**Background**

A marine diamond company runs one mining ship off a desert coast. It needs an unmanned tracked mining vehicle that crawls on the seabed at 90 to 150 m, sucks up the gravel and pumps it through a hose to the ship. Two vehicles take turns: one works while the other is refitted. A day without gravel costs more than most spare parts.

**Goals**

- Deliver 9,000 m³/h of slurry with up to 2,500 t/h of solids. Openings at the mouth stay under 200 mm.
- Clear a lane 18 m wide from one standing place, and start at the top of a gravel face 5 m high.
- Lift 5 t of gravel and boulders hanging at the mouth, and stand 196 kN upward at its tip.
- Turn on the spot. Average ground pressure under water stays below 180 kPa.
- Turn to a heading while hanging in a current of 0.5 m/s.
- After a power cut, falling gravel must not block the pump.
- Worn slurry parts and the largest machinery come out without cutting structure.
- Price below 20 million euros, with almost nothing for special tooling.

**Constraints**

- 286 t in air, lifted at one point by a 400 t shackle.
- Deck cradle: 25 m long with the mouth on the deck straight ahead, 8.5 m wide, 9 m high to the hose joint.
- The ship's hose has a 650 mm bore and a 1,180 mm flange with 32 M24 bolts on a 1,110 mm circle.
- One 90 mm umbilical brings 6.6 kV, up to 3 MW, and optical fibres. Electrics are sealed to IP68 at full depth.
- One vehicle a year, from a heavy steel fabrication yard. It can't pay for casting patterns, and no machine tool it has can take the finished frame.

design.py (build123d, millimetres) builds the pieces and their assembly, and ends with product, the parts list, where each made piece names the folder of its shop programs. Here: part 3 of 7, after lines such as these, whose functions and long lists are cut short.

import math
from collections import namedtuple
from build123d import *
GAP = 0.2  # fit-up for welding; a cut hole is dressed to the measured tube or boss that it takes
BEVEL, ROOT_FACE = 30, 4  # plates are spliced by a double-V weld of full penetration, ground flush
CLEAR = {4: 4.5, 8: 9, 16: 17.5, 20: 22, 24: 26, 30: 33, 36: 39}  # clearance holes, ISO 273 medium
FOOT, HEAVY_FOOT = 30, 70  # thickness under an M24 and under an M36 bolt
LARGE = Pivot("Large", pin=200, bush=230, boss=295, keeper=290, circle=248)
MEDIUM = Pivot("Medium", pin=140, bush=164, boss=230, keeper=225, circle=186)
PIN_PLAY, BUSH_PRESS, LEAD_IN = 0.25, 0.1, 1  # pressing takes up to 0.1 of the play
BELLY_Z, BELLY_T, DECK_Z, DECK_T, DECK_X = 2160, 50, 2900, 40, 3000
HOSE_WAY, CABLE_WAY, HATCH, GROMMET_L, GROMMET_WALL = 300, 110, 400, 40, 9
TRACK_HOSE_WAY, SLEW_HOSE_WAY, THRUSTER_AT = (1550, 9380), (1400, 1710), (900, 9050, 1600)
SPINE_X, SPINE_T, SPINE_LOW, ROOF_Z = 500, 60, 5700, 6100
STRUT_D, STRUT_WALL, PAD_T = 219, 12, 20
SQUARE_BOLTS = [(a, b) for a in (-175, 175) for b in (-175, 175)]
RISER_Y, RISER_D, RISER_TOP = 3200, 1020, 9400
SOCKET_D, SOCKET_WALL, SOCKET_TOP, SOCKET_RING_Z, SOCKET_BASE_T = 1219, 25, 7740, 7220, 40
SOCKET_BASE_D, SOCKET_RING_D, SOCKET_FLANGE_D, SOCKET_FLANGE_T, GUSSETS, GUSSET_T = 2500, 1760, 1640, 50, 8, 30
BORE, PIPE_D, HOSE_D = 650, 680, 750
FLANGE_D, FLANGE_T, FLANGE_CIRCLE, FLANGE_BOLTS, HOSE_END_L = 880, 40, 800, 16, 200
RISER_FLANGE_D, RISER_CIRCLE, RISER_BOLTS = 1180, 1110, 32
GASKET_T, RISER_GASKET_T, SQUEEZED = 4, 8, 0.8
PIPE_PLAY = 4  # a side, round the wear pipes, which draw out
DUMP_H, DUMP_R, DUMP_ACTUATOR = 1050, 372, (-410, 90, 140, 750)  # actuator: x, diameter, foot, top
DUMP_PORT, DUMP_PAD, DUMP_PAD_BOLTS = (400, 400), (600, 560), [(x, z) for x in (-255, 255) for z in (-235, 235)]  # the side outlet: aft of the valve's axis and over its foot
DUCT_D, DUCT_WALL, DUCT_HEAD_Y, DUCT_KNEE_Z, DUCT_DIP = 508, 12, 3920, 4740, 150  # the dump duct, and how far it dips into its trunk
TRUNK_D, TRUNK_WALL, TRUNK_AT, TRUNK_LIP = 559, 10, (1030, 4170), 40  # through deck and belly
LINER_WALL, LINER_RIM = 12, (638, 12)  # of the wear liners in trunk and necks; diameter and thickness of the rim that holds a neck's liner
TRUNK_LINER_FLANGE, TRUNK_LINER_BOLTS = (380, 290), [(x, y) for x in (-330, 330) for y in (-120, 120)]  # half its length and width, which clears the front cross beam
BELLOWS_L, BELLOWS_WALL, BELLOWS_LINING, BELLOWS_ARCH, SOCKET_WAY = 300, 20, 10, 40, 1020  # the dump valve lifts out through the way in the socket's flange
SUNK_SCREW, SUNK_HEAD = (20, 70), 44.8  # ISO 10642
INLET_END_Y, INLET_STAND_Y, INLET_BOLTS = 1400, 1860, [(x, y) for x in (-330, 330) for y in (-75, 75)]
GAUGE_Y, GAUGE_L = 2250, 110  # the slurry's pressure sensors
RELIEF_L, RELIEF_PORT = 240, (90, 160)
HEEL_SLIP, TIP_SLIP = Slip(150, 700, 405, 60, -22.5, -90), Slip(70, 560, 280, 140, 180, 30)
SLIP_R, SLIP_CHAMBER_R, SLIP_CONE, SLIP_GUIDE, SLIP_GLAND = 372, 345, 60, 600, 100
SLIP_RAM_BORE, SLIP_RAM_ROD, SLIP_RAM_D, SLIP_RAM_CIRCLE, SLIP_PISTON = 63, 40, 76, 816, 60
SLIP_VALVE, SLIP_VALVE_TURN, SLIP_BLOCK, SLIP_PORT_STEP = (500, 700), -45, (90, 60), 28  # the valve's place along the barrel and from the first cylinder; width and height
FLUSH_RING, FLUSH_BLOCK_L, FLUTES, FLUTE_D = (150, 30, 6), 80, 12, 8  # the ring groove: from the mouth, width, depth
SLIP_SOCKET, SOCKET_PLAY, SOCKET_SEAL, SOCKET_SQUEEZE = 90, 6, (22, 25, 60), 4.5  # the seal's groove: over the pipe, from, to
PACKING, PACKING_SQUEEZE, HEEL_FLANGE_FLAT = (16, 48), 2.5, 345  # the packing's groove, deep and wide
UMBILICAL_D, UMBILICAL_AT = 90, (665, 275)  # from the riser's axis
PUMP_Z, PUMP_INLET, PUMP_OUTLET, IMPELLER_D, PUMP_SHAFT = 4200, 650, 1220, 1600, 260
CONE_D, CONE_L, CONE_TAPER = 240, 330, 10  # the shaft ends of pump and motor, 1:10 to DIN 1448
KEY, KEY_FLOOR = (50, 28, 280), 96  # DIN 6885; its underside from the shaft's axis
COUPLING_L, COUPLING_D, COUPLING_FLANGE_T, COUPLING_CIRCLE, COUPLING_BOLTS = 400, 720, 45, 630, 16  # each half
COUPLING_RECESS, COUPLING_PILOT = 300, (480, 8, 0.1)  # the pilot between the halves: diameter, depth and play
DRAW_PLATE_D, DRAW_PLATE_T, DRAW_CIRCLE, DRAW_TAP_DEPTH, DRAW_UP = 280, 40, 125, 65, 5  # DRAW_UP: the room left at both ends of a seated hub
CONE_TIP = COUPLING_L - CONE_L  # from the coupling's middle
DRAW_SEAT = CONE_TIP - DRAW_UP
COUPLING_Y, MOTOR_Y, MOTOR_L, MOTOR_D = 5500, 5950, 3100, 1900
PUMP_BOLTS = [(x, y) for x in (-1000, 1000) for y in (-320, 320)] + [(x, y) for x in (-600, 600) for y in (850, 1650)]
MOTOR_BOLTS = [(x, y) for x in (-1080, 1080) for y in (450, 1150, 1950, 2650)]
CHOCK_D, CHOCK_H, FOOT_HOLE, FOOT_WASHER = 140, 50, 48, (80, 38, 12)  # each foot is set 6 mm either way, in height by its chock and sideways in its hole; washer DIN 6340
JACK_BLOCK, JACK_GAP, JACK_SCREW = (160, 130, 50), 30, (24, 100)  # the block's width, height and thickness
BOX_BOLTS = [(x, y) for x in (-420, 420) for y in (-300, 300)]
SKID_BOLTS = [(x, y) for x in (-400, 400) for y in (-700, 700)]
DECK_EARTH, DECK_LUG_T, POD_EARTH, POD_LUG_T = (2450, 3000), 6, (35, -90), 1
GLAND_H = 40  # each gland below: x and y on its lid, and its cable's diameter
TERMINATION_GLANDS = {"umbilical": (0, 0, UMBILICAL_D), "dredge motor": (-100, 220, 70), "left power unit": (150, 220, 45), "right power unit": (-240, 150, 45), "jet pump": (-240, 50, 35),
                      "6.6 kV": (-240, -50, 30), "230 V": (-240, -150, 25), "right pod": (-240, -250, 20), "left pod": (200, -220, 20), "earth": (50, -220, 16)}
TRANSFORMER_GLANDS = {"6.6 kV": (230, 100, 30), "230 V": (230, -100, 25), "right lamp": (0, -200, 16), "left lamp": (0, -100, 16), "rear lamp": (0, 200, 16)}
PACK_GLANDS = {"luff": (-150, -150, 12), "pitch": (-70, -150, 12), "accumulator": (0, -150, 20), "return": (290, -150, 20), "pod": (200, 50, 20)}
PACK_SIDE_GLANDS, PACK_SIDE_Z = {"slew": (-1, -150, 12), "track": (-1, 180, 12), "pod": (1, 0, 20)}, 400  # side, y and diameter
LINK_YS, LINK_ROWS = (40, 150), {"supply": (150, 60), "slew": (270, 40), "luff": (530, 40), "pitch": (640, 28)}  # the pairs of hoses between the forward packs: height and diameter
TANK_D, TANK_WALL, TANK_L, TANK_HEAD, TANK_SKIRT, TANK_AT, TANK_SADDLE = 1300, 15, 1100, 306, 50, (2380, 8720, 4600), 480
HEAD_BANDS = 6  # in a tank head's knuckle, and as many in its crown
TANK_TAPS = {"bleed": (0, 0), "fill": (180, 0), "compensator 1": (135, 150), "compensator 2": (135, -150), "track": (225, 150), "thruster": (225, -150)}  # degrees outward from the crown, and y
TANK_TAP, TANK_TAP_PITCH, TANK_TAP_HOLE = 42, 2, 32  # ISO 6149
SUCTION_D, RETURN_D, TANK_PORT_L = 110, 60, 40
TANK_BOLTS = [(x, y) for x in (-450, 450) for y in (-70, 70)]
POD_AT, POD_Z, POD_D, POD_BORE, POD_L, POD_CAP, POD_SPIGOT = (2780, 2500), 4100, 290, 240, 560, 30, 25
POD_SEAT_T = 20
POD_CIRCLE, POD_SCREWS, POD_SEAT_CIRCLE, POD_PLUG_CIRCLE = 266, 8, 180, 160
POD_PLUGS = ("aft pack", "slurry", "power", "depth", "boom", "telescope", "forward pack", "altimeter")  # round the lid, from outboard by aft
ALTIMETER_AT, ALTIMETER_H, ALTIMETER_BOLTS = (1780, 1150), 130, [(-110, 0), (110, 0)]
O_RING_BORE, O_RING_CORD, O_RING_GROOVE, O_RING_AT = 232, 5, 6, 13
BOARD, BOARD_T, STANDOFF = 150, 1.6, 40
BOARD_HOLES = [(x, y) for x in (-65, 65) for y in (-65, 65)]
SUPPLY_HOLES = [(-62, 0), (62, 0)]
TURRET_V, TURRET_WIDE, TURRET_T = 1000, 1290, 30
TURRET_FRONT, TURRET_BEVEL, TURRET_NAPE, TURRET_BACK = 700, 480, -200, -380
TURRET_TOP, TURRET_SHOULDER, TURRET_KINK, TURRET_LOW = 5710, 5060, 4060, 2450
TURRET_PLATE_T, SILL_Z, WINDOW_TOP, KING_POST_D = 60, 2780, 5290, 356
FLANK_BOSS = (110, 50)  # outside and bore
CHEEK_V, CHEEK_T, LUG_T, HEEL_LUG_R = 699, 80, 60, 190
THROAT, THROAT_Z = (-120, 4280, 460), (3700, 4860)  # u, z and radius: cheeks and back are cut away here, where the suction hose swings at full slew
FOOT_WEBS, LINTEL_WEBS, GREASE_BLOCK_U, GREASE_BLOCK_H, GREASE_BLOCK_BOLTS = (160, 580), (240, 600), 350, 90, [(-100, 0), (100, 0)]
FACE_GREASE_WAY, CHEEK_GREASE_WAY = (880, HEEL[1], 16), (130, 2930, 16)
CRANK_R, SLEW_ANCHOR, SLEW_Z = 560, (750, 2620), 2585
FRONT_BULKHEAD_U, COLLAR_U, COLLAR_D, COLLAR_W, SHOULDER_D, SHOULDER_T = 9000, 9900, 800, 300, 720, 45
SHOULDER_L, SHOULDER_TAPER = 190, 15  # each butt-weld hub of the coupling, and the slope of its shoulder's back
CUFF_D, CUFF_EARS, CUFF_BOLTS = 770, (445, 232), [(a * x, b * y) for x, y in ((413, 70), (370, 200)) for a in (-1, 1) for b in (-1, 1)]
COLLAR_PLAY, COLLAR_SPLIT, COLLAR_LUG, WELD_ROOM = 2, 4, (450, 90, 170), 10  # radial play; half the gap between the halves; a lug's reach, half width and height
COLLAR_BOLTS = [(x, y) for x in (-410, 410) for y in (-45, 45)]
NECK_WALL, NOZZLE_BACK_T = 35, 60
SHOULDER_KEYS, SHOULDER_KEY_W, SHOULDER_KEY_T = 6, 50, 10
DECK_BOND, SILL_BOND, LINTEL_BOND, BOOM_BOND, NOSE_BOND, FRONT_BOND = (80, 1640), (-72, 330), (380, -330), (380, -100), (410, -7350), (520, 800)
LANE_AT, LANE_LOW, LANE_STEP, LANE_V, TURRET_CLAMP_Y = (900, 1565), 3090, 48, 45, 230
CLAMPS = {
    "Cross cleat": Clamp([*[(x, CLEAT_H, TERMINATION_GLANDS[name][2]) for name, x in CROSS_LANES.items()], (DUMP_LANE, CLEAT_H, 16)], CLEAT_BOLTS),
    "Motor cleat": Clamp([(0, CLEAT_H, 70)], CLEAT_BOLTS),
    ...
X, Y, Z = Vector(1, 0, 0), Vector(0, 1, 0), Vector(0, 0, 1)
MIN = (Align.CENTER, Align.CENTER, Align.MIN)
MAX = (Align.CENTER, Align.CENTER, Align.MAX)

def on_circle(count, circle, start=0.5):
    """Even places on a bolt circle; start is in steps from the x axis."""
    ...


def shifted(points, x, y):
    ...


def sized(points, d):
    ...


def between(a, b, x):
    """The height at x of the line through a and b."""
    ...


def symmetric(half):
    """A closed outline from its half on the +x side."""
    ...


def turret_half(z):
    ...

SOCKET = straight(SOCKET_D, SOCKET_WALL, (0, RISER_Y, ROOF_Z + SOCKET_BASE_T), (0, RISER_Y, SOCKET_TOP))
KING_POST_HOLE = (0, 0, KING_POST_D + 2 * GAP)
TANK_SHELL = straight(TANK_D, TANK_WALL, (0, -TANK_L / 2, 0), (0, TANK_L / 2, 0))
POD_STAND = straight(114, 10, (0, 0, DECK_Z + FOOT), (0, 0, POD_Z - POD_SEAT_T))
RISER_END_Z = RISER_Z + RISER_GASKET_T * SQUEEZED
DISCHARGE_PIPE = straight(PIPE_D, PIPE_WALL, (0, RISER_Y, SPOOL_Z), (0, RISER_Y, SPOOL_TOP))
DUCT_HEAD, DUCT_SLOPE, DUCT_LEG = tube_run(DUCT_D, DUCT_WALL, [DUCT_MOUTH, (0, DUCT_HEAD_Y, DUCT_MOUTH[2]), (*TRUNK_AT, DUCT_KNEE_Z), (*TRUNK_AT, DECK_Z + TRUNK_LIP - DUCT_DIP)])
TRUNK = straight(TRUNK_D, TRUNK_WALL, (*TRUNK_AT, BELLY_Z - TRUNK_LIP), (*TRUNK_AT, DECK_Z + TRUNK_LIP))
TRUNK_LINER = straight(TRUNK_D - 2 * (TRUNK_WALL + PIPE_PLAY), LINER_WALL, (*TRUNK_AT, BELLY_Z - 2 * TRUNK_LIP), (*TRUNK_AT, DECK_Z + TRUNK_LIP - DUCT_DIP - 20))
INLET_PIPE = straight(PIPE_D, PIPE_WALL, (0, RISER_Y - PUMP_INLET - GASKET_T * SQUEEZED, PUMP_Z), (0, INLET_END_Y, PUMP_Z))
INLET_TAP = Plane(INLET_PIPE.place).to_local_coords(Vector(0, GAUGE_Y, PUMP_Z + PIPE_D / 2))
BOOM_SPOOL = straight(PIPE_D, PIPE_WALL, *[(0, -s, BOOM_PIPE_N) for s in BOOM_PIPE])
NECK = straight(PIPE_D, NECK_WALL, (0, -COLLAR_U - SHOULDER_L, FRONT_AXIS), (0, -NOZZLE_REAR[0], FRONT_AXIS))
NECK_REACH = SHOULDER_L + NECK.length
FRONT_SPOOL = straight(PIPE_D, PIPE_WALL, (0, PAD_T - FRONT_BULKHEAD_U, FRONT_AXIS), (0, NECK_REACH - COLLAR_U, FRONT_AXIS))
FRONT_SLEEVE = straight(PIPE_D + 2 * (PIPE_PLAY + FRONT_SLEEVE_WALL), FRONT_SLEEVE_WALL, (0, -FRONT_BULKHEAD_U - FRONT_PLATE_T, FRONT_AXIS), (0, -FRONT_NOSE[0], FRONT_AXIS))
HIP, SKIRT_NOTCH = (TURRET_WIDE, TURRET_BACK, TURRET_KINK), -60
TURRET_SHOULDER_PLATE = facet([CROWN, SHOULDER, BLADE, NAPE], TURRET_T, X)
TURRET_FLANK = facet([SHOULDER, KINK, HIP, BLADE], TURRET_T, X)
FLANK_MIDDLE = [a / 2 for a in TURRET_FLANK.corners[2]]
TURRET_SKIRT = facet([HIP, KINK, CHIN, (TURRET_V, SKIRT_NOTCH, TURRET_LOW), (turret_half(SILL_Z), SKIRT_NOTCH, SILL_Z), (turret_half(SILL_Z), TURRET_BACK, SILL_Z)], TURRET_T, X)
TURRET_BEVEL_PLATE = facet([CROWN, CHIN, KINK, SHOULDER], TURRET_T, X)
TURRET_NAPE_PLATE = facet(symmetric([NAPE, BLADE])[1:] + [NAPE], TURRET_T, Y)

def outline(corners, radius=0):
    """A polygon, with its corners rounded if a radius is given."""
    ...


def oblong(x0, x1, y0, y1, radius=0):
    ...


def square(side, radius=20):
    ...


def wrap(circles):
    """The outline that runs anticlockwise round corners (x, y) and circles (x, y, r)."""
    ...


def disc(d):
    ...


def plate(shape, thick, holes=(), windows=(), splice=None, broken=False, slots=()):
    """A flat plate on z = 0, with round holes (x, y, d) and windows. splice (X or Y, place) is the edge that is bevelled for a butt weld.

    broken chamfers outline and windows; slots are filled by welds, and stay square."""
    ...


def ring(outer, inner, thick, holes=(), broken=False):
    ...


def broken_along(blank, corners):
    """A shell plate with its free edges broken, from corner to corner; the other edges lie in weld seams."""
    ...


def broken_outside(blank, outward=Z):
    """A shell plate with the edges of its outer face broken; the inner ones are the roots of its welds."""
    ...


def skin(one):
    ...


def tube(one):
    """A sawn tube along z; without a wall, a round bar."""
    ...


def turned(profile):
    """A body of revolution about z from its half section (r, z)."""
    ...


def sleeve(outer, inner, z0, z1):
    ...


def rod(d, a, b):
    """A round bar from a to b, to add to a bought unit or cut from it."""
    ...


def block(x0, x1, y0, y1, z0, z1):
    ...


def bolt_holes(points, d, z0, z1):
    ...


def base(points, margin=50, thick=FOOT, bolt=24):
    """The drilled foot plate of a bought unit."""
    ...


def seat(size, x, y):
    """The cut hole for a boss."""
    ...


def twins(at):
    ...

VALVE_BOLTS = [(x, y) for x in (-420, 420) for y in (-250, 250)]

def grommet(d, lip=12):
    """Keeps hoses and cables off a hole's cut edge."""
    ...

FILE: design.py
# ==== Riser socket and slurry line ====
def make_socket_base():
    return ring(SOCKET_BASE_D, SOCKET_D - 160, SOCKET_BASE_T, [(*UMBILICAL_AT, CABLE_WAY)], broken=True)


def make_socket():
    return tube(SOCKET)


def make_socket_ring():
    return ring(SOCKET_RING_D, SOCKET_D + 2 * GAP, GUSSET_T, [(*UMBILICAL_AT, CABLE_WAY)], broken=True)


def make_socket_flange():
    return ring(SOCKET_FLANGE_D, SOCKET_WAY, SOCKET_FLANGE_T, [*sized(RISER_HOLES, 24), (*UMBILICAL_AT, CABLE_WAY)], broken=True)


def make_umbilical_grip():
    """Takes the pull of the umbilical's armour"""
    return turned([(UMBILICAL_D / 2, 0), (85, 0), (85, 220), (60, 220), (60, 380), (UMBILICAL_D / 2, 380)])


def make_lower_gusset():
    r, low = SOCKET_D / 2, ROOF_Z + SOCKET_BASE_T
    return plate(outline([(r, low), (SOCKET_BASE_D / 2 - 30, low), (SOCKET_RING_D / 2 - 10, SOCKET_RING_Z), (r, SOCKET_RING_Z)]), GUSSET_T, broken=True)


def make_aft_gusset():
    """Has no toe, which leaves 375 mm before the lifting eye for the shackle's ear and nut"""
    return plate(oblong(SOCKET_D / 2, SOCKET_RING_D / 2 - 10, ROOF_Z + SOCKET_BASE_T, SOCKET_RING_Z), GUSSET_T, broken=True)


def make_upper_gusset():
    r, low = SOCKET_D / 2, SOCKET_RING_Z + GUSSET_T
    return plate(outline([(r, low), (SOCKET_RING_D / 2 - 10, low), (r + 70, SOCKET_TOP), (r, SOCKET_TOP)]), GUSSET_T, broken=True)


FLANGE_HOLES, RISER_HOLES = on_circle(FLANGE_BOLTS, FLANGE_CIRCLE), on_circle(RISER_BOLTS, RISER_CIRCLE, 0)
SPOOL_BOLTS, HEEL_SLIP_BOLTS = on_circle(4, FLANGE_CIRCLE), [*on_circle(4, FLANGE_CIRCLE), *on_circle(2, FLANGE_CIRCLE, 0)]


def make_tapped_flange():
    """In the boom four bolts hold it to the frame, so that the pipe can be turned by quarters as it wears."""
    return ring(FLANGE_D, PIPE_D + 2 * GAP, FLANGE_T, sized([*FLANGE_HOLES, *SPOOL_BOLTS], 24))


def make_plain_flange():
    return ring(FLANGE_D, PIPE_D + 2 * GAP, FOOT, sized(FLANGE_HOLES, CLEAR[24]))


def make_gasket():
    return ring(FLANGE_D, BORE, GASKET_T, sized(FLANGE_HOLES, CLEAR[24]))


def make_riser_gasket():
    """Thick enough to follow the welded flange's face."""
    return ring(RISER_FLANGE_D, BORE, RISER_GASKET_T, sized(RISER_HOLES, CLEAR[24]))


def make_riser_flange():
    """Lies on the socket's flange, which takes the riser's pull. The expansion joint hangs under it on countersunk screws."""
    with BuildPart() as part:
        add(ring(RISER_FLANGE_D, BORE, FOOT, sized(RISER_HOLES, CLEAR[24]), broken=True))
        with Locations([(x, y, FOOT) for x, y in FLANGE_HOLES]):
            CounterSinkHole(CLEAR[SUNK_SCREW[0]] / 2, SUNK_HEAD / 2, counter_sink_angle=90)
    return part.part


def make_bellows():
    """The arched rubber body of the expansion joint, which also lines its flanges: the frame sways over the pump, and puts no load on its casing."""
    with BuildPart() as part:
        with BuildSketch(Plane.XZ):
            add(oblong(BORE / 2, BORE / 2 + BELLOWS_WALL, FLANGE_T, BELLOWS_L - FLANGE_T))
            add(oblong(BORE / 2, BORE / 2 + BELLOWS_LINING, 0, BELLOWS_L))
            with Locations((BORE / 2, BELLOWS_L / 2)):
                Circle(BELLOWS_ARCH + BELLOWS_WALL)
                Circle(BELLOWS_ARCH, mode=Mode.SUBTRACT)
            split(bisect_by=Plane.YZ.offset(BORE / 2))
        revolve(axis=Axis.Z)
    return part.part


def make_bellows_foot():
    return ring(FLANGE_D, BORE + 2 * BELLOWS_LINING, FLANGE_T, sized(FLANGE_HOLES, 24))


def make_bellows_head():
    return ring(FLANGE_D, BORE + 2 * BELLOWS_LINING, FLANGE_T, sized(FLANGE_HOLES, SUNK_SCREW[0]))


def make_discharge_pipe():
    return tube(DISCHARGE_PIPE)


def dump_pad():
    return oblong(-DUMP_PAD[0] / 2, DUMP_PAD[0] / 2, -DUMP_PAD[1] / 2, DUMP_PAD[1] / 2, 40)


def make_dump_valve():
    """Oil holds its flap over the side outlet. On a stop a spring swings the flap across the bore, and the falling gravel leaves by the dump duct. The flap isn't drawn apart"""
    (face, z), (x, d, foot, top), r, neck, boss = DUMP_PORT, DUMP_ACTUATOR, FLANGE_D / 2, DUMP_H - FLANGE_T, -DUMP_R - TANK_PORT_L
    with BuildPart() as part:
        add(turned([(0, 0), (r, 0), (r, FOOT), (DUMP_R, FOOT), (DUMP_R, neck), (r, neck), (r, DUMP_H), (0, DUMP_H)]))
        with BuildSketch(Plane.XZ), Locations((0, z)):
            add(dump_pad())
        extrude(amount=-face)
        add([rod(d, (x, 0, foot), (x, 0, top)), rod(80, (0, 0, z), (0, boss, z))])
        add([rod(BORE, (0, 0, 0), (0, 0, DUMP_H)), *bolt_holes(FLANGE_HOLES, CLEAR[24], 0, FOOT), *bolt_holes(FLANGE_HOLES, 24, neck, DUMP_H)], mode=Mode.SUBTRACT)
        add([rod(DUCT_D - 2 * DUCT_WALL, (0, 0, z), (0, face, z)), *[rod(24, (a, face - FLANGE_T, z + b), (a, face, z + b)) for a, b in DUMP_PAD_BOLTS]], mode=Mode.SUBTRACT)
        add(sleeve(PIPE_D + 10, BORE, z - DUCT_D / 2, z + DUCT_D / 2))
        add(rod(TANK_TAP, (0, 0, z), (0, boss, z)), mode=Mode.SUBTRACT)
    return part.part


def make_duct_flange():
    return plate(dump_pad(), FOOT, [(0, 0, DUCT_D + 2 * GAP), *sized(DUMP_PAD_BOLTS, CLEAR[24])])


def make_duct_head():
    return tube(DUCT_HEAD)


def make_duct_slope():
    """Steeper than wet gravel lies."""
    return tube(DUCT_SLOPE)


def make_duct_leg():
    return tube(DUCT_LEG)


def make_dump_trunk():
    """Takes the dumped gravel through the hull, to fall on the bed between the tracks."""
    return tube(TRUNK)


def make_trunk_liner():
    """Starts below the duct's end, and drops out under the hull."""
    return tube(TRUNK_LINER)


def make_trunk_liner_flange():
    x, y = TRUNK_LINER_FLANGE
    return plate(oblong(-x, x, -y, y, 60), FOOT, [(0, 0, TRUNK_LINER.d + 2 * GAP), *sized(TRUNK_LINER_BOLTS, CLEAR[24])])


def make_trunk_grommet():
    return grommet(TRUNK_D - 2 * TRUNK_WALL, TRUNK_WALL - 1)


def make_inlet_pipe():
    """Brings the suction line up to the turret, so that the hose bends round the slew axis and stays clear of cheeks and flanks."""
    with BuildPart() as part:
        add(tube(INLET_PIPE))
        add(rod(TANK_TAP_HOLE, Z * INLET_TAP.Z, INLET_TAP + Y), mode=Mode.SUBTRACT)
    return part.part


def make_inlet_saddle():
    """Takes the hose's side pull to the deck. It is tacked to the pipe once the pump is lined up."""
    low, half = DECK_Z + FOOT, PIPE_D / 2 + 20
    return plate(oblong(-half, half, low, PUMP_Z - 120), FOOT, [(0, PUMP_Z, PIPE_D + 2 * GAP)], [oblong(140 - half, half - 140, low + 160, PUMP_Z - half - 160, 120)], broken=True)


def make_inlet_foot():
    return base(INLET_BOLTS, 60)


def make_gauge_boss():
    return tapped_boss(PIPE_D)


def make_slurry_sensor():
    return turned([(0, -30), (TANK_TAP / 2, -30), (TANK_TAP / 2, 0), (32, 0), (32, 25), (24, 25), (24, GAUGE_L - 30), (12, GAUGE_L), (0, GAUGE_L)])


def make_boom_pipe():
    """Lies free in the frames, with its plain end in the heel barrel's sealed socket, and draws out forward."""
    return tube(BOOM_SPOOL)

def make_relief_valve():
    """Sixteen preloaded flaps (0.22 m2) stay shut at the working suction of 0.6 to 1 bar. When the mouth chokes they lift at 1.4 bar, and at 1.8 bar let in the pump's whole 2.5 m3/s.

    They are drawn shut, as part of the body"""
    with BuildPart() as part:
        add(ring(FLANGE_D, BORE, RELIEF_L, sized(FLANGE_HOLES, CLEAR[24])))
        with BuildSketch(Plane.YZ.offset(PIPE_D / 2)) as port:
            with Locations((0, RELIEF_L / 2)):
                RectangleRounded(*RELIEF_PORT, 25)
        pocket = extrude(port.sketch, amount=FLANGE_D / 2, mode=Mode.PRIVATE)
        with PolarLocations(0, FLANGE_BOLTS):
            add(pocket, mode=Mode.SUBTRACT)
    return part.part


def slip_length(slip):
    return slip.base + slip.stroke + SLIP_GUIDE


def slip_reach(slip):
    """From the barrel's flange to the sleeve's end."""
    return slip_length(slip) + slip.nose + slip.out


def slip_rams(slip):
    """Where the two cylinders lie, and the floor of their bores."""
    return on_circle(2, SLIP_RAM_CIRCLE, slip.turn / 180), slip_length(slip) - slip.stroke - 2 * SLIP_PISTON


def slip_barrel(slip, mouth, bolts):
    """The sleeve bears only in the long guide. Jet water from a ring groove behind the packing runs down the guide's flutes, and washes the coned chamber out into the stream."""
    end, guide, (rams, floor), (wide, high) = slip_length(slip), PIPE_D / 2 + 0.2, slip_rams(slip), SLIP_BLOCK
    flush = end - FLUSH_RING[0]
    with BuildPart() as part:
        add(turned([*mouth, (FLANGE_D / 2, 0), (FLANGE_D / 2, FOOT), (SLIP_R, FOOT), (SLIP_R, end), (guide, end), (guide, end - SLIP_GUIDE),
                    (SLIP_CHAMBER_R, end - SLIP_GUIDE), (SLIP_CHAMBER_R, slip.base), (BORE / 2, slip.base - SLIP_CONE)]))
        add(bolt_holes(rams, SLIP_RAM_D, floor - FLANGE_T, end))
        for turn, span in ((SLIP_VALVE_TURN, SLIP_VALVE), (slip.flush, (flush - FLUSH_BLOCK_L / 2, flush + FLUSH_BLOCK_L / 2))):
            with Locations(Rot(0, 0, slip.turn + turn)):
                add(block(SLIP_R - 10, SLIP_R + high, -wide / 2, wide / 2, *span))
        groove = sleeve(PIPE_D + 2 * PACKING[0], PIPE_D, *[end - (SLIP_GLAND + side * PACKING[1]) / 2 for side in (1, -1)])
        add([groove, sleeve(PIPE_D + 2 * FLUSH_RING[2], PIPE_D, flush - FLUSH_RING[1] / 2, flush + FLUSH_RING[1] / 2), *bolt_holes(bolts, CLEAR[24], 0, FOOT)], mode=Mode.SUBTRACT)
        add([*bolt_holes(on_circle(FLUTES, PIPE_D), FLUTE_D, end - SLIP_GUIDE, flush), *bolt_holes(rams, SLIP_RAM_BORE, floor, end - SLIP_PISTON)], mode=Mode.SUBTRACT)
        add(bolt_holes(rams, SLIP_RAM_ROD + 0.2, floor, end), mode=Mode.SUBTRACT)
    return part.part


def packing():
    return sleeve(PIPE_D + 2 * PACKING[0], PIPE_D - 2 * PACKING_SQUEEZE, -PACKING[1] / 2, PACKING[1] / 2)


def make_heel_packing():
    return packing()


def make_tip_packing():
    return packing()


def slip_sleeve(slip, yoke):
    """A plain chromed plunger with a scraper edge. The rods of both cylinders stand on its yoke, and their pistons end its stroke."""
    (rams, floor), seat = slip_rams(slip), slip_length(slip) + HEEL_SLIP.nose - FLANGE_T
    end = slip_length(slip) + slip.nose
    with BuildPart() as part:
        add(turned([(PIPE_D / 2 - 2, slip.base), (PIPE_D / 2, slip.base), (PIPE_D / 2, end), (BORE / 2, end), (BORE / 2, slip.base + SLIP_CONE)]))
        with Locations((0, 0, seat)):
            add(plate(yoke, FLANGE_T, [(0, 0, BORE)]))
        add(bolt_holes(rams, SLIP_RAM_ROD, floor, seat))
        add(bolt_holes(rams, SLIP_RAM_BORE - 0.2, floor, floor + SLIP_PISTON))
    return part.part


def make_heel_barrel():
    """Its socket has room for an oval pipe end at the top of its tolerance. Its flange is cut back below, to pass over the luff cylinders' lugs."""
    socket = PIPE_D / 2 + SOCKET_PLAY
    with BuildPart() as part:
        add(slip_barrel(HEEL_SLIP, [(BORE / 2, SLIP_SOCKET), (socket, SLIP_SOCKET), (socket, 15), (socket + SOCKET_PLAY, 0)], HEEL_SLIP_BOLTS))
        add(sleeve(PIPE_D + 2 * SOCKET_SEAL[0], PIPE_D, *SOCKET_SEAL[1:]), mode=Mode.SUBTRACT)
        add(plate(oblong(-SLIP_R, SLIP_R, HEEL_FLANGE_FLAT, FLANGE_D), FOOT, [(0, 0, 2 * SLIP_R)]), mode=Mode.SUBTRACT)
    return part.part


def make_socket_seal():
    """A push-in ring with a lead-in, which grips the raw pipe over its whole tolerance."""
    (deep, low, high), r = SOCKET_SEAL, PIPE_D / 2
    return turned([(r + SOCKET_PLAY, low), (r + deep, low), (r + deep, high), (r + SOCKET_PLAY, high), (r - SOCKET_SQUEEZE, high - 6), (r - SOCKET_SQUEEZE, high - 14)])


def make_heel_sleeve():
    end = slip_length(HEEL_SLIP) + HEEL_SLIP.nose
    with BuildPart() as part:
        add(slip_sleeve(HEEL_SLIP, disc(FLANGE_D)))
        add(bolt_holes(FLANGE_HOLES, 24, end - FLANGE_T, end), mode=Mode.SUBTRACT)
    return part.part


def make_tip_barrel():
    return slip_barrel(TIP_SLIP, [(BORE / 2, 0)], FLANGE_HOLES)


def make_tip_sleeve():
    """Its yoke is two ears, which pass the pitch frames. The hose is built up on its end."""
    end, (first, second) = slip_length(TIP_SLIP) + TIP_SLIP.nose, slip_rams(TIP_SLIP)[0]
    with BuildPart() as part:
        add(slip_sleeve(TIP_SLIP, wrap([(*first, 28), (0, 0, SLIP_R), (*second, 28), (0, 0, SLIP_R)])))
        add(sleeve(PIPE_D + 30, BORE, end - FLANGE_T, end))
    return part.part


def make_front_pipe():
    """A liner in the front sleeve, which draws out aft once the hose's cuff is off."""
    return tube(FRONT_SPOOL)


def make_front_sleeve():
    """Takes the nozzle's bending from the neck back to the bulkhead."""
    return tube(FRONT_SLEEVE)


def make_neck_pipe():
    """One each side of the coupling. The thick wall carries the nozzle's bending."""
    return tube(NECK)


def shoulder_back(r):
    """From the coupling's middle to the tapered back of a shoulder."""
    return SHOULDER_T - (r - PIPE_D / 2) * math.tan(math.radians(SHOULDER_TAPER))


def make_pipe_shoulder():
    """A forged hub. Its tail is bevelled for a butt weld of full penetration to the neck, which lies outside the collar."""
    bore, r, top = PIPE_D / 2 - NECK_WALL, PIPE_D / 2, SHOULDER_D / 2
    recess, deep = LINER_RIM[0] / 2 + GAP, LINER_RIM[1] + GAP  # centres the liner by its rim
    with BuildPart() as part:
        add(turned([(recess, 0), (top, 0), (top, shoulder_back(top)), (r, SHOULDER_T), (r, SHOULDER_L - NECK_WALL + ROOT_FACE), (bore + ROOT_FACE, SHOULDER_L), (bore, SHOULDER_L),
                    (bore, deep), (recess, deep)]))
        with PolarLocations(top, SHOULDER_KEYS):
            Box(2 * SHOULDER_KEY_T, SHOULDER_KEY_W + 2 * GAP, SHOULDER_T, align=MIN, mode=Mode.SUBTRACT)
    return part.part


def make_neck_liner():
    """The closed coupling holds both liners by their rims, and the opened one lets them out. A stone that passes this throat passes the whole line."""
    r, (rim, thick), end = PIPE_D / 2 - NECK_WALL - PIPE_PLAY, LINER_RIM, NECK_REACH - 2
    return turned([(r - LINER_WALL, GAP), (rim / 2, GAP), (rim / 2, GAP + thick), (r, GAP + thick), (r, end), (r - LINER_WALL, end)])


def make_shoulder_key():
    """Lies in both shoulders under the coupling, so that a side load can't turn the nozzle."""
    return plate(oblong(-SHOULDER_KEY_W / 2, SHOULDER_KEY_W / 2, WELD_ROOM - SHOULDER_T, SHOULDER_T - WELD_ROOM), SHOULDER_KEY_T)


def hose_nipple(flange, bolts):
    """The hose is vulcanised on over its bead; the lining runs out over the flange's face, and seals it."""
    with BuildPart() as part:
        add(plate(flange, FOOT, [(0, 0, BORE), *sized(bolts, CLEAR[24])]))
        add(turned([(BORE / 2, FOOT), (PIPE_D / 2, FOOT), (PIPE_D / 2, 150), (PIPE_D / 2 + 15, 160), (PIPE_D / 2 + 15, HOSE_END_L), (BORE / 2, HOSE_END_L)]))
    return part.part


def make_hose_end():
    return hose_nipple(disc(FLANGE_D), FLANGE_HOLES)


def eared_flange():
    """The front section is too low for a round flange."""
    with BuildSketch() as flange:
        Circle(CUFF_D / 2)
        RectangleRounded(2 * CUFF_EARS[0], 2 * CUFF_EARS[1], 60)
    return flange.sketch


def make_hose_cuff():
    return hose_nipple(eared_flange(), CUFF_BOLTS)


def make_liner_flange():
    return plate(eared_flange(), PAD_T, [(0, 0, PIPE_D + 2 * GAP), *sized(CUFF_BOLTS, CLEAR[24])])


def make_riser():
    """The lowest part of the floating hose string."""
    return sleeve(RISER_D, BORE, FOOT, RISER_TOP - RISER_END_Z)


def make_riser_end():
    """The steel flange that the riser is built up on."""
    return ring(RISER_FLANGE_D, BORE, FOOT, sized(RISER_HOLES, CLEAR[24]))


def collar_half(hole):
    """Half of a hub clamp about y. It bears only on the shoulders' tapers, so its four bolts wedge the hubs' faces together with 4000 kN."""
    r, lip, groove, (reach, half, high) = COLLAR_D / 2, PIPE_D / 2 + COLLAR_PLAY, SHOULDER_D / 2 + COLLAR_PLAY, COLLAR_LUG
    section = [(shoulder_back(groove), groove), (shoulder_back(lip), lip), (COLLAR_W / 2, lip), (COLLAR_W / 2, r - 35), (half + 10, r - 35), (half - 15, r)]
    with BuildPart() as part:
        add(turned([(radius, z) for z, radius in symmetric(section)]).rotate(Axis.X, 90))
        with BuildSketch(Plane.XZ):
            Rectangle(2 * reach, 2 * high)
            Circle(groove + COLLAR_PLAY, mode=Mode.SUBTRACT)
        extrude(amount=half, both=True)
        with Locations([Rot(0, turn, 0) for turn in (-54, -18, 18, 54)]):
            add(block(-25, 25, 10 - COLLAR_W / 2, COLLAR_W / 2 - 10, groove + 1, r - 5))
        split(bisect_by=Plane.XY.offset(COLLAR_SPLIT))
        add(bolt_holes(COLLAR_BOLTS, hole, 0, high), mode=Mode.SUBTRACT)
    return part.part


def make_collar_top():
    return collar_half(CLEAR[30])


def make_collar_bottom():
    return collar_half(30)


# ==== Dredge pump and motor; z runs aft along the shaft and y up ====
DECK_DROP = DECK_Z + CHOCK_H - PUMP_Z
RAIL_HALF, JACK_Z = CHOCK_D / 2, CHOCK_H + HEAVY_FOOT / 2
JACKS = [(abs(x) + RAIL_HALF + JACK_GAP, y0 + y) for y0, points in ((RISER_Y, PUMP_BOLTS), (MOTOR_Y, MOTOR_BOLTS)) for x, y in (points[0], points[-1])]
PUMP_BEARINGS, MOTOR_BEARINGS = (760, 1500, 1640), (60, MOTOR_L - 180)
COUPLING_HOLES, DRAW_BOLTS = on_circle(COUPLING_BOLTS, COUPLING_CIRCLE), on_circle(4, DRAW_CIRCLE)
PUMP_END, MOTOR_END = Pos(0, 0, COUPLING_Y - RISER_Y) * Rot(0, 180, 0), Pos(0, 0, COUPLING_Y - MOTOR_Y)  # the coupling's middle, seen from either machine


def shaft_line_feet(points, length):
    """Foot rails under a machine on the shaft line, with their bolt holes."""
    rails = [block(x - RAIL_HALF, x + RAIL_HALF, DECK_DROP, DECK_DROP + HEAVY_FOOT, min(z for a, z in points if a == x) - length, max(z for a, z in points if a == x) + length) for x in {p[0] for p in points}]
    return rails, [rod(FOOT_HOLE, (x, DECK_DROP, z), (x, DECK_DROP + HEAVY_FOOT, z)) for x, z in points]


def make_chock():
    """Two threaded rings set its height, and a spherical washer on them follows the foot, so the welded deck needs no facing. They are drawn as one"""
    r, bore = CHOCK_D / 2, FOOT_HOLE / 2
    return turned([(bore, 0), (r, 0), (r, 26), (r - 20, 26), (r - 20, 32), (r - 5, 32), (r - 5, 42), (r - 12, 42), (r - 12, CHOCK_H), (bore, CHOCK_H)])


def make_foot_washer():
    return ring(*FOOT_WASHER)


def make_jack_block():
    """Its screw pushes pump or motor into line, and then stays against the foot as a side stop."""
    wide, high, thick = JACK_BLOCK
    return plate(wrap([(-wide / 2, 0), (wide / 2, 0), (0, JACK_Z, high - JACK_Z)]), thick, [(0, JACK_Z, 24)])


def key(z, length=KEY[2], play=0, headroom=0):
    return block(-KEY[0] / 2 - play, KEY[0] / 2 + play, KEY_FLOOR, KEY_FLOOR + KEY[1] + headroom, z, z + length)


def on_cone(z):
    """Radius and place on a shaft end, at z from the coupling's middle."""
    return (CONE_D - (COUPLING_L - z) / CONE_TAPER) / 2, z


def shaft_end():
    """A keyed cone, tapped for the draw plate's bolts; z runs from the coupling's middle toward its machine."""
    shoulder = COUPLING_L + DRAW_UP
    with BuildPart() as part:
        add(turned([(0, CONE_TIP), on_cone(CONE_TIP), on_cone(COUPLING_L), (CONE_D / 2, shoulder), (0, shoulder)]))
        add(key(CONE_TIP + (CONE_L - KEY[2]) / 2))
        add(bolt_holes(DRAW_BOLTS, 30, CONE_TIP, CONE_TIP + DRAW_TAP_DEPTH), mode=Mode.SUBTRACT)
    return part.part


def make_pump_casing():
    """The volute lies off centre, so that it widens toward the outlet."""
    rails, holes = shaft_line_feet(PUMP_BOLTS[:4], 100)
    with BuildPart() as part:
        with Locations((-80, 0, 0)):
            Cylinder(1130, 800)
        chamfer(part.edges().filter_by(GeomType.CIRCLE), 130)
        add([rod(770, (0, 0, 0), (0, PUMP_OUTLET, 0)), rod(FLANGE_D, (0, PUMP_OUTLET - 50, 0), (0, PUMP_OUTLET, 0))])
        add([*rails, *[block(-940, 940, DECK_DROP, -600, z - 40, z + 40) for z in (-130, 130)]])
        with Locations((-80, 0, 0)):
            Cylinder(1030, 620, mode=Mode.SUBTRACT)
        add([rod(BORE, (0, 900, 0), (0, PUMP_OUTLET, 0)), rod(IMPELLER_D + 30, (0, 0, -PUMP_INLET), (0, 0, 0)), rod(400, (0, 0, 0), (0, 0, 400)), *holes], mode=Mode.SUBTRACT)
        add([rod(24, (x, PUMP_OUTLET - 50, z), (x, PUMP_OUTLET, z)) for x, z in FLANGE_HOLES], mode=Mode.SUBTRACT)
    return part.part


def make_pump_cover():
    """With it off, impeller and liners draw forward into the 650 mm behind the front columns, and leave by a side bay with the guard frame in place."""
    spigot, neck = IMPELLER_D / 2 + 15, 50 - PUMP_INLET
    with BuildPart() as part:
        add(turned([(BORE / 2, -PUMP_INLET), (FLANGE_D / 2, -PUMP_INLET), (FLANGE_D / 2, neck), (380, neck), (380, -400), (spigot - 60, -400), (spigot - 60, -440), (spigot + 95, -440), (spigot + 95, -400),
                    (spigot, -400), (spigot, -310), (BORE / 2, -310)]))
        with BuildSketch(Plane.XY.offset(-440)):  # the heads of its own bolts
            with PolarLocations(spigot + 50, 24):
                RegularPolygon(23, 6, major_radius=False)
        extrude(amount=-19)
        add(bolt_holes(FLANGE_HOLES, 24, -PUMP_INLET, neck), mode=Mode.SUBTRACT)
    return part.part


def make_pump_front_liner():
    return sleeve(IMPELLER_D + 20, BORE, -310, -262)


def make_pump_back_liner():
    return sleeve(IMPELLER_D + 20, 400, 262, 310)


def make_impeller():
    """Four backward-curved vanes between two shrouds; its passages are 410 mm wide."""
    with BuildPart() as part:
        add(sleeve(IMPELLER_D, BORE, -260, -205))
        add(turned([(0, 150), (150, 150), (220, 205), (IMPELLER_D / 2, 205), (IMPELLER_D / 2, 260), (195, 260), (195, 330), (90, 330), (90, 190), (0, 190)]))
        with BuildSketch() as vane:
            with BuildLine():
                ThreePointArc((380, 0), (400, 420), (20, 765))
            trace(line_width=55)
        with PolarLocations(0, 4):
            add(extrude(vane.sketch, amount=205, both=True, mode=Mode.PRIVATE))
    return part.part


def make_pump_shaft():
    r, shoulder = PUMP_SHAFT / 2, COUPLING_Y - COUPLING_L - RISER_Y - DRAW_UP
    with BuildPart() as part:
        add(turned([(0, 190), (90, 190), (90, 330), (r, 330), (r, 880), (r + 20, 880), (r + 20, 1500), (r, 1500), (r, shoulder), (0, shoulder)]))
        add(PUMP_END * shaft_end())
    return part.part


def make_pump_cartridge():
    rails, holes = shaft_line_feet(PUMP_BOLTS[4:], 120)
    with BuildPart() as part:
        add([*rails, *[block(-540, 540, DECK_DROP, -200, z - 35, z + 35) for z in (1000, 1500)]])
        add(turned([(0, 400), (560, 400), (560, 470), (360, 560), (330, 700), (330, 1820), (0, 1820)]))
        add(turned([(0, 400), (200, 400), (200, 640), (135, 640), (135, 700), (220, 700), (220, 1760), (135, 1760), (135, 1820), (0, 1820)]), mode=Mode.SUBTRACT)
        add(holes, mode=Mode.SUBTRACT)
    return part.part


def make_pump_seal():
    return sleeve(400, PUMP_SHAFT + 0.2, 440, 640)


def bearing_inner():
    """Inner ring and rollers of a 260 x 440 x 120 bearing."""
    with BuildPart() as part:
        add(sleeve(PUMP_SHAFT + 50, PUMP_SHAFT, 0, 120))
        add(bolt_holes(on_circle(16, PUMP_SHAFT + 89), 41, 15, 105))
    return part.part


def bearing_outer():
    return turned([(195.1, 14), (185, 14), (185, 0), (220, 0), (220, 120), (185, 120), (185, 106), (195.1, 106)])


def make_pump_bearing_inner():
    return bearing_inner()


def make_pump_bearing_outer():
    return bearing_outer()


def make_motor_bearing_inner():
    return bearing_inner()


def make_motor_bearing_outer():
    return bearing_outer()


def coupling_half(pilot, step, hole):
    """Half of a gear coupling, with a keyed taper bore; step sinks or raises its pilot. Hub and toothed sleeve are drawn as one"""
    recess, seat, flange = COUPLING_RECESS / 2, DRAW_SEAT, COUPLING_FLANGE_T
    with BuildPart() as part:
        add(turned([on_cone(seat), on_cone(COUPLING_L), (200, COUPLING_L), (200, 200), (270, 190), (270, flange), (COUPLING_D / 2, flange), (COUPLING_D / 2, 0),
                    (pilot / 2, 0), (pilot / 2, step), (recess, step), (recess, seat)]))
        chamfer(part.edges().filter_by(GeomType.CIRCLE).filter_by(lambda edge: abs(edge.radius - pilot / 2) < 0.01).sort_by(Axis.Z)[0], LEAD_IN)
        add([key(0, COUPLING_L, 0.03, 0.4), *bolt_holes(COUPLING_HOLES, hole, 0, flange)], mode=Mode.SUBTRACT)
    return part.part


def make_shaft_coupling():
    """The pump's half, with the tapped flange."""
    d, depth, _ = COUPLING_PILOT
    return coupling_half(d, depth + 1, 24)


def make_motor_coupling():
    d, depth, play = COUPLING_PILOT
    return coupling_half(d - play, -depth, CLEAR[24])


def make_draw_plate():
    """Its four bolts pull a coupling half up its cone with 1000 kN. The force stays within the shaft's end, and no bearing feels it."""
    return plate(disc(DRAW_PLATE_D), DRAW_PLATE_T, sized(DRAW_BOLTS, CLEAR[30]))


def make_motor_housing():
    r = MOTOR_D / 2
    rails, holes = shaft_line_feet(MOTOR_BOLTS, 150)
    ribs = [p for z in range(300, MOTOR_L - 300, 360) for p in ((r - 40, z), (r, z), (r, z + 60), (r - 40, z + 60))]
    with BuildPart() as part:
        add([*rails, *[block(-1020, 1020, DECK_DROP, -300, z - 30, z + 30) for z in (800, 2300)]])
        add(turned([(0, 0), (330, 0), (r - 40, 160), *ribs, (r - 40, MOTOR_L - 160), (330, MOTOR_L), (0, MOTOR_L)]))
        add(block(-350, 350, r - 100, r + 300, 500, 1100))  # terminal box
        add(turned([(0, 0), (135, 0), (135, 60), (220, 60), (220, 240), (r - 100, 240), (r - 100, MOTOR_L - 240), (220, MOTOR_L - 240), (220, MOTOR_L - 50), (0, MOTOR_L - 50)]), mode=Mode.SUBTRACT)
        add(holes, mode=Mode.SUBTRACT)
    return part.part


def make_motor_stator():
    r, end = MOTOR_D / 2 - 100, MOTOR_L
    return turned([(603, 750), (630, 750), (630, 420), (760, 420), (760, 750), (r, 750), (r, end - 750), (760, end - 750), (760, end - 420), (630, end - 420), (630, end - 750), (603, end - 750)])


def make_motor_rotor():
    r, shoulder, end = PUMP_SHAFT / 2, COUPLING_Y + COUPLING_L + DRAW_UP - MOTOR_Y, MOTOR_L
    with BuildPart() as part:
        add(turned([(0, shoulder), (r, shoulder), (r, 180), (r + 20, 180), (r + 20, 750), (560, 750), (560, 680), (600, 680), (600, end - 680), (560, end - 680), (560, end - 750),
                    (r + 20, end - 750), (r + 20, end - 180), (r, end - 180), (r, end - 60), (0, end - 60)]))
        add(MOTOR_END * shaft_end())
        add(bolt_holes(on_circle(6, 620), 260, 750, end - 750), mode=Mode.SUBTRACT)
    return part.part


# ==== Other machinery ====
def finned_motor(d, y0, y1, z):
    """An oil-filled motor along y, on its foot."""
    return [rod(d, (0, y0, z), (0, y1, z)), *[rod(d + 60, (0, y, z), (0, y + 50, z)) for y in (y0, y1 - 50)], block(-d / 3, d / 3, y0 + 100, y1 - 100, FOOT, z), block(-130, 130, y0 + 250, y0 + 550, z, z + d / 2 + 130)]


def make_power_unit():
    with BuildPart() as part:
        add(base(SKID_BOLTS))
        add(finned_motor(680, -850, 250, 480))
        add([rod(460, (0, 250, 480), (0, 450, 480)), block(-170, 170, 450, 850, 300, 680)])  # bell housing and pump
        add([rod(150, (x, 520, FOOT), (x, 520, 760)) for x in (-290, 290)])  # filters
    return part.part


def make_jet_pump_set():
    with BuildPart() as part:
        add(base(SKID_BOLTS))
        add(finned_motor(620, -200, 750, 480))
        add([rod(380, (0, -400, 480), (0, -200, 480)), rod(720, (0, -620, 480), (0, -400, 480)), rod(360, (0, -850, 480), (0, -620, 480))])  # volute and strainer
        add([rod(130, (0, -510, 480), (0, -510, 980)), rod(220, (0, -510, 950), (0, -510, 980))])
    return part.part


def oil_box(points, width, depth, high, glands):
    """A compensated box with cable glands in its bolted lid."""
    with BuildPart() as part:
        add(base(points))
        with BuildSketch(Plane.XY.offset(FOOT)):
            RectangleRounded(width, depth, 50)
        extrude(amount=high - FOOT - 40)
        with BuildSketch(Plane.XY.offset(high - 40)):
            RectangleRounded(width + 50, depth + 50, 75)
        extrude(amount=40)
        add([rod(d + 30, (x, y, high), (x, y, high + GLAND_H)) for x, y, d in glands])
    return part.part


VALVE_PACK_H, TERMINATION_H, TRANSFORMER_H, BOX_W = 800, 1300, 1400, 680
PORT_XS, PORT_Y, PORT_ZS = (-220, 0, 220), 320, (300, 560)


def make_valve_pack():
    """One pack serves all four places; the glands and ports that a place doesn't need are plugged."""
    with BuildPart() as part:
        add(oil_box(VALVE_BOLTS, BOX_W, 520, VALVE_PACK_H, symmetric(list(PACK_GLANDS.values()))))
        add([rod(d + 30, (-BOX_W / 2 - GLAND_H, y, PACK_SIDE_Z), (BOX_W / 2 + GLAND_H, y, PACK_SIDE_Z)) for _, y, d in PACK_SIDE_GLANDS.values()])
        add([rod(90, (x, way * 250, z), (x, way * PORT_Y, z)) for x in PORT_XS for way in (-1, 1) for z in PORT_ZS])
        add([rod(d + 30, (-BOX_W / 2 - GLAND_H, y, z), (BOX_W / 2 + GLAND_H, y, z)) for y in LINK_YS for z, d in LINK_ROWS.values()])
        add(rod(160, (0, 160, VALVE_PACK_H), (0, 160, VALVE_PACK_H + 150)))  # compensator
    return part.part


def make_termination_box():
    return oil_box(BOX_BOLTS, BOX_W, 640, TERMINATION_H, TERMINATION_GLANDS.values())


def make_transformer():
    with BuildPart() as part:
        add(oil_box(BOX_BOLTS, BOX_W, 640, TRANSFORMER_H, TRANSFORMER_GLANDS.values()))
        add([block(x - 8, x + 8, -420, 420, 200, 1200) for x in range(-240, 241, 80)])
    return part.part


def make_grease_unit():
    with BuildPart() as part:
        add(base(BOX_BOLTS))
        add([rod(460, (-110, 0, FOOT), (-110, 0, 950)), rod(500, (-110, 0, 910), (-110, 0, 950)), block(100, 330, -150, 150, FOOT, 420)])
    return part.part


THRUSTER_DROP = BELLY_Z - THRUSTER_AT[2]


def make_thruster():
    """Duct, pylon and hydraulic motor; z runs aft and y up."""
    with BuildPart() as part:
        add(turned([(395, -180), (450, -250), (470, -200), (420, 250), (395, 250)]))
        add(turned([(0, -560), (80, -540), (120, -440), (120, -70), (30.1, -70), (30.1, -220), (0, -220)]))
        add([block(-20, 20, 100, THRUSTER_DROP - FOOT, -400, -100), block(-20, 20, 420, THRUSTER_DROP - FOOT, -100, 120), block(-220, 220, THRUSTER_DROP - FOOT, THRUSTER_DROP, -400, 220)])
        add([rod(CLEAR[24], (x, THRUSTER_DROP - FOOT, z), (x, THRUSTER_DROP, z)) for x, z in SQUARE_BOLTS], mode=Mode.SUBTRACT)
    return part.part


def make_propeller():
    with BuildPart() as part:
        add(turned([(0, -219), (30, -219), (30, -69), (110, -69), (110, 90), (60, 170), (0, 190)]))
        for turn in range(0, 360, 90):
            with Locations(Rot(0, 0, turn) * Pos(0, 0, 20) * Rot(30, 0, 0)):
                add(plate(wrap([(80, -50), (285, -45, 95), (285, 45, 95), (80, 50)]), 14))
    return part.part


def tank_holes():
    """Where each tap pierces the shell's axis, and its way out; the shell's x points up."""
    return [(Vector(0, 0, TANK_L / 2 + y), X.rotate(Axis.Z, turn)) for turn, y in TANK_TAPS.values()]


def make_tank_shell():
    """Filled from below until oil comes from the bleed cock on its crown, so that no air stays inside."""
    with BuildPart() as part:
        add(tube(TANK_SHELL))
        add([rod(TANK_TAP_HOLE, at, at + way * TANK_D) for at, way in tank_holes()], mode=Mode.SUBTRACT)
    return part.part


def make_tank_head():
    """Torispherical, DIN 28011; its crown is faced and bored for the hose's port. The inner face is drawn in conical bands"""
    x = 0.4 * TANK_D - TANK_WALL
    turn = math.acos(x / (0.9 * TANK_D))
    with BuildPart() as part:
        with BuildSketch(Plane.XZ):
            with BuildLine():
                knuckle = CenterArc((x, TANK_SKIRT), TANK_D / 10 + TANK_WALL, 0, math.degrees(turn))
                crown = CenterArc((0, TANK_SKIRT - x * math.tan(turn)), TANK_D + TANK_WALL, math.degrees(turn), 90 - math.degrees(turn))
                inner = [arc.arc_center + (arc @ (k / HEAD_BANDS) - arc.arc_center) * (1 - TANK_WALL / arc.radius) for arc in (crown, knuckle) for k in range(HEAD_BANDS, 0, -1)]
                Polyline(crown @ 1, *inner, (TANK_D / 2 - TANK_WALL, TANK_SKIRT), (TANK_D / 2 - TANK_WALL, 0), (TANK_D / 2, 0), knuckle @ 0)
            make_face()
        revolve(axis=Axis.Z)
        split(bisect_by=Plane.XY.offset(TANK_HEAD), keep=Keep.BOTTOM)
        add(rod(SUCTION_D - 20, (0, 0, 0), (0, 0, TANK_HEAD)), mode=Mode.SUBTRACT)
    return part.part


def tapped_boss(d):
    """Its saddle lies on a shell along x."""
    with BuildPart() as part:
        add(sleeve(80, TANK_TAP, d / 2 - 10, d / 2 + TANK_PORT_L))
        add(rod(d + 2 * GAP, (-50, 0, 0), (50, 0, 0)), mode=Mode.SUBTRACT)
    return part.part


def make_tank_boss():
    return tapped_boss(TANK_D)


def make_tank_cock():
    """Drawn shut."""
    with BuildPart() as part:
        add(turned([(0, 25), (12, 25), (12, -20), (TANK_TAP / 2, -20), (TANK_TAP / 2, 0), (32, 0), (32, 75), (20, 75), (20, 110), (0, 110)]))
        add([rod(16, (0, 0, 45), (45, 0, 45)), block(40, 46, -90, 12, 33, 57)])
    return part.part


def tank_port(hose):
    return sleeve(hose + 80, hose - 20, 0, TANK_PORT_L)


def make_suction_port():
    return tank_port(SUCTION_D)


def make_return_port():
    return tank_port(RETURN_D)


def make_tank_saddle():
    z, low = TANK_AT[2], DECK_Z + FOOT
    shape = outline(symmetric([(520, low), (520, z - 300)]))
    return plate(shape, PAD_T, [(0, z, TANK_D + 2 * GAP)], [oblong(-340, 340, low + 130, z - TANK_D / 2 - 150, 120)], broken=True)


def make_tank_foot():
    return plate(oblong(-540, 540, -115, 115, 30), FOOT, sized(TANK_BOLTS, CLEAR[24]))


# ==== Control pods: dry cans for 15 bar outside ====
POD_HOLES, POD_SEAT_HOLES, POD_PLUG_HOLES = on_circle(POD_SCREWS, POD_CIRCLE), on_circle(4, POD_SEAT_CIRCLE), on_circle(len(POD_PLUGS), POD_PLUG_CIRCLE, 0)
POD_TAP_DEPTH, POD_SEAT_DEPTH, STANDOFF_TAP_DEPTH = 20, 32, 12


def pod_cap_profile():
    r, spigot, groove = POD_D / 2, POD_BORE / 2 - 0.05, O_RING_BORE / 2
    low, high = O_RING_AT - O_RING_GROOVE / 2, O_RING_AT + O_RING_GROOVE / 2
    return [(0, -POD_CAP), (r - 2, -POD_CAP), (r, 2 - POD_CAP), (r, 0), (spigot, 0), (spigot, low), (groove, low), (groove, high), (spigot, high), (spigot, POD_SPIGOT - 1), (spigot - 1, POD_SPIGOT), (0, POD_SPIGOT)]


def pod_tube_profile():
    r, bore = POD_D / 2, POD_BORE / 2
    return [(bore + 1.5, 0), (r, 0), (r, POD_L), (bore + 1.5, POD_L), (bore, POD_L - 4), (bore, 4)]


def make_pod_floor():
    with BuildPart() as part:
        add(turned(pod_cap_profile()))
        add([*bolt_holes(POD_HOLES, CLEAR[8], -POD_CAP, 0), *bolt_holes(POD_SEAT_HOLES, 16, -POD_CAP, POD_SEAT_DEPTH - POD_CAP),
             *bolt_holes(on_board([*BOARD_HOLES, *SUPPLY_HOLES, POD_EARTH]), 4, POD_SPIGOT - STANDOFF_TAP_DEPTH, POD_SPIGOT)], mode=Mode.SUBTRACT)
    return part.part


def on_board(points):
    """The electronics stand turned by 45 degrees, clear of the screws from below."""
    return [((x - y) / math.sqrt(2), (x + y) / math.sqrt(2)) for x, y in points]


def make_pod_lid():
    with BuildPart() as part:
        add(turned(pod_cap_profile()))
        add([*bolt_holes(POD_HOLES, CLEAR[8], -POD_CAP, 0), *bolt_holes(POD_PLUG_HOLES, 24, -POD_CAP, POD_SPIGOT)], mode=Mode.SUBTRACT)
    return part.part


def make_pod_tube():
    with BuildPart() as part:
        add(turned(pod_tube_profile()))
        add([*bolt_holes(POD_HOLES, 8, 0, POD_TAP_DEPTH), *bolt_holes(POD_HOLES, 8, POD_L - POD_TAP_DEPTH, POD_L)], mode=Mode.SUBTRACT)
    return part.part


def make_pod_stand():
    return tube(POD_STAND)


def make_pod_seat():
    return ring(POD_BORE, 40, POD_SEAT_T, sized(POD_SEAT_HOLES, CLEAR[16]))


def make_pod_o_ring():
    with BuildPart() as part:
        Torus((O_RING_BORE + O_RING_CORD) / 2, O_RING_CORD / 2)
    return part.part


def make_pod_connector():
    return turned([(0, -POD_CAP - POD_SPIGOT), (12, -POD_CAP - POD_SPIGOT), (12, 0), (20, 0), (20, 14), (15, 14), (15, 30), (19, 30), (19, 70), (11, 95), (0, 95)])


def make_depth_sensor():
    """Screwed through the lid: its diaphragm lies in the sea, at the foot of the port in its top, and its leads come out in the dry."""
    return turned([(0, -POD_CAP - POD_SPIGOT), (12, -POD_CAP - POD_SPIGOT), (12, 0), (20, 0), (20, 14), (16, 14), (16, 50), (6, 50), (6, 40), (0, 40)])


def make_altimeter():
    """Looks down through the deck's wing, between track and turret."""
    with BuildPart() as part:
        add(base(ALTIMETER_BOLTS, 70))
        add(turned([(0, -DECK_T), (45, -DECK_T), (45, ALTIMETER_H - 40), (14, ALTIMETER_H - 30), (14, ALTIMETER_H), (0, ALTIMETER_H)]))
    return part.part


def make_valve_board():
    return plate(square(BOARD, 4), BOARD_T, sized(BOARD_HOLES, 4.3))


def make_power_supply():
    with BuildPart() as part:
        add(base(SUPPLY_HOLES, 8, 3, 4))
        add(block(-54, 54, -42, 42, 0, 30))
    return part.part


def make_controller():
    with BuildPart() as part:
        add(plate(square(BOARD, 4), 3, sized(BOARD_HOLES, CLEAR[4])))
        add([block(-55, 55, -70, 0, 3, 60), block(-55, 55, 8, 70, 3, 40)])  # logic controller; fibre multiplexer and heading sensor
    return part.part


def make_standoff():
    with BuildPart() as part:
        with BuildSketch():
            RegularPolygon(3.5, 6, major_radius=False)
        extrude(amount=STANDOFF)
        Cylinder(2, 8, align=MAX)
        add(rod(4, (0, 0, STANDOFF - 10), (0, 0, STANDOFF)), mode=Mode.SUBTRACT)
    return part.part


# ==== Turret ====
def make_turret_roof():
    return plate(oblong(-TURRET_V, TURRET_V, -TURRET_FRONT, -TURRET_NAPE), TURRET_PLATE_T, [KING_POST_HOLE])


def make_turret_shoulder():
    return skin(TURRET_SHOULDER_PLATE)


def make_turret_flank():
    return plate(outline(TURRET_FLANK.corners), TURRET_T, [(*FLANK_MIDDLE, FLANK_BOSS[1])])


def make_flank_boss():
    return ring(*FLANK_BOSS, PAD_T)

def make_turret_skirt():
    return broken_along(skin(TURRET_SKIRT), TURRET_SKIRT.corners[3:])


def make_turret_bevel():
    return skin(TURRET_BEVEL_PLATE)


def make_turret_nape():
    return broken_along(skin(TURRET_NAPE_PLATE), TURRET_NAPE_PLATE.corners[:2])


def make_turret_face():
    half = CHEEK_V + CHEEK_T + GAP
    return broken_outside(plate(oblong(-TURRET_V, TURRET_V, TURRET_LOW, TURRET_TOP), TURRET_T, twins(FACE_GREASE_WAY), [oblong(-half, half, SILL_Z, WINDOW_TOP)]))


def make_turret_back():
    low = THROAT_Z[0]
    return plate(outline([(CHEEK_V, SILL_Z), (turret_half(SILL_Z), SILL_Z), (turret_half(low), low), (CHEEK_V, low)]), TURRET_T)


def make_turret_yoke():
    """Closes the back over the throat."""
    return plate(oblong(CHEEK_V, TURRET_WIDE, THROAT_Z[1], TURRET_SHOULDER), TURRET_T)


def make_turret_foot():
    corners = [(TURRET_V, -TURRET_FRONT), (TURRET_V, -SKIRT_NOTCH), (CHEEK_V, -TURRET_BACK - 100)]
    return broken_outside(plate(outline(symmetric(corners)), TURRET_PLATE_T, [seat(LARGE, 0, 0), *[seat(MEDIUM, *at) for at in twins((CRANK_R, 0))]]), -Z)


def make_foot_web():
    return plate(oblong(-TURRET_V, TURRET_V, TURRET_LOW, SILL_Z - TURRET_PLATE_T), TURRET_PLATE_T)


def make_turret_sill():
    half = turret_half(SILL_Z - TURRET_PLATE_T)
    corners = [(TURRET_V, -TURRET_FRONT), (half, -between((TURRET_LOW, TURRET_FRONT), (TURRET_KINK, TURRET_BEVEL), SILL_Z - TURRET_PLATE_T)), (half, -TURRET_BACK)]
    return plate(outline(symmetric(corners)), TURRET_PLATE_T, [seat(LARGE, 0, 0), *[seat(MEDIUM, *at) for at in twins((CRANK_R, 0))], *sized(shifted(GREASE_BLOCK_BOLTS, 0, -GREASE_BLOCK_U), 24),
                                                               *sized(shifted(CLAMPS["Turret clamp"].bolts, 0, TURRET_CLAMP_Y), 24), (*SILL_BOND, 16)])
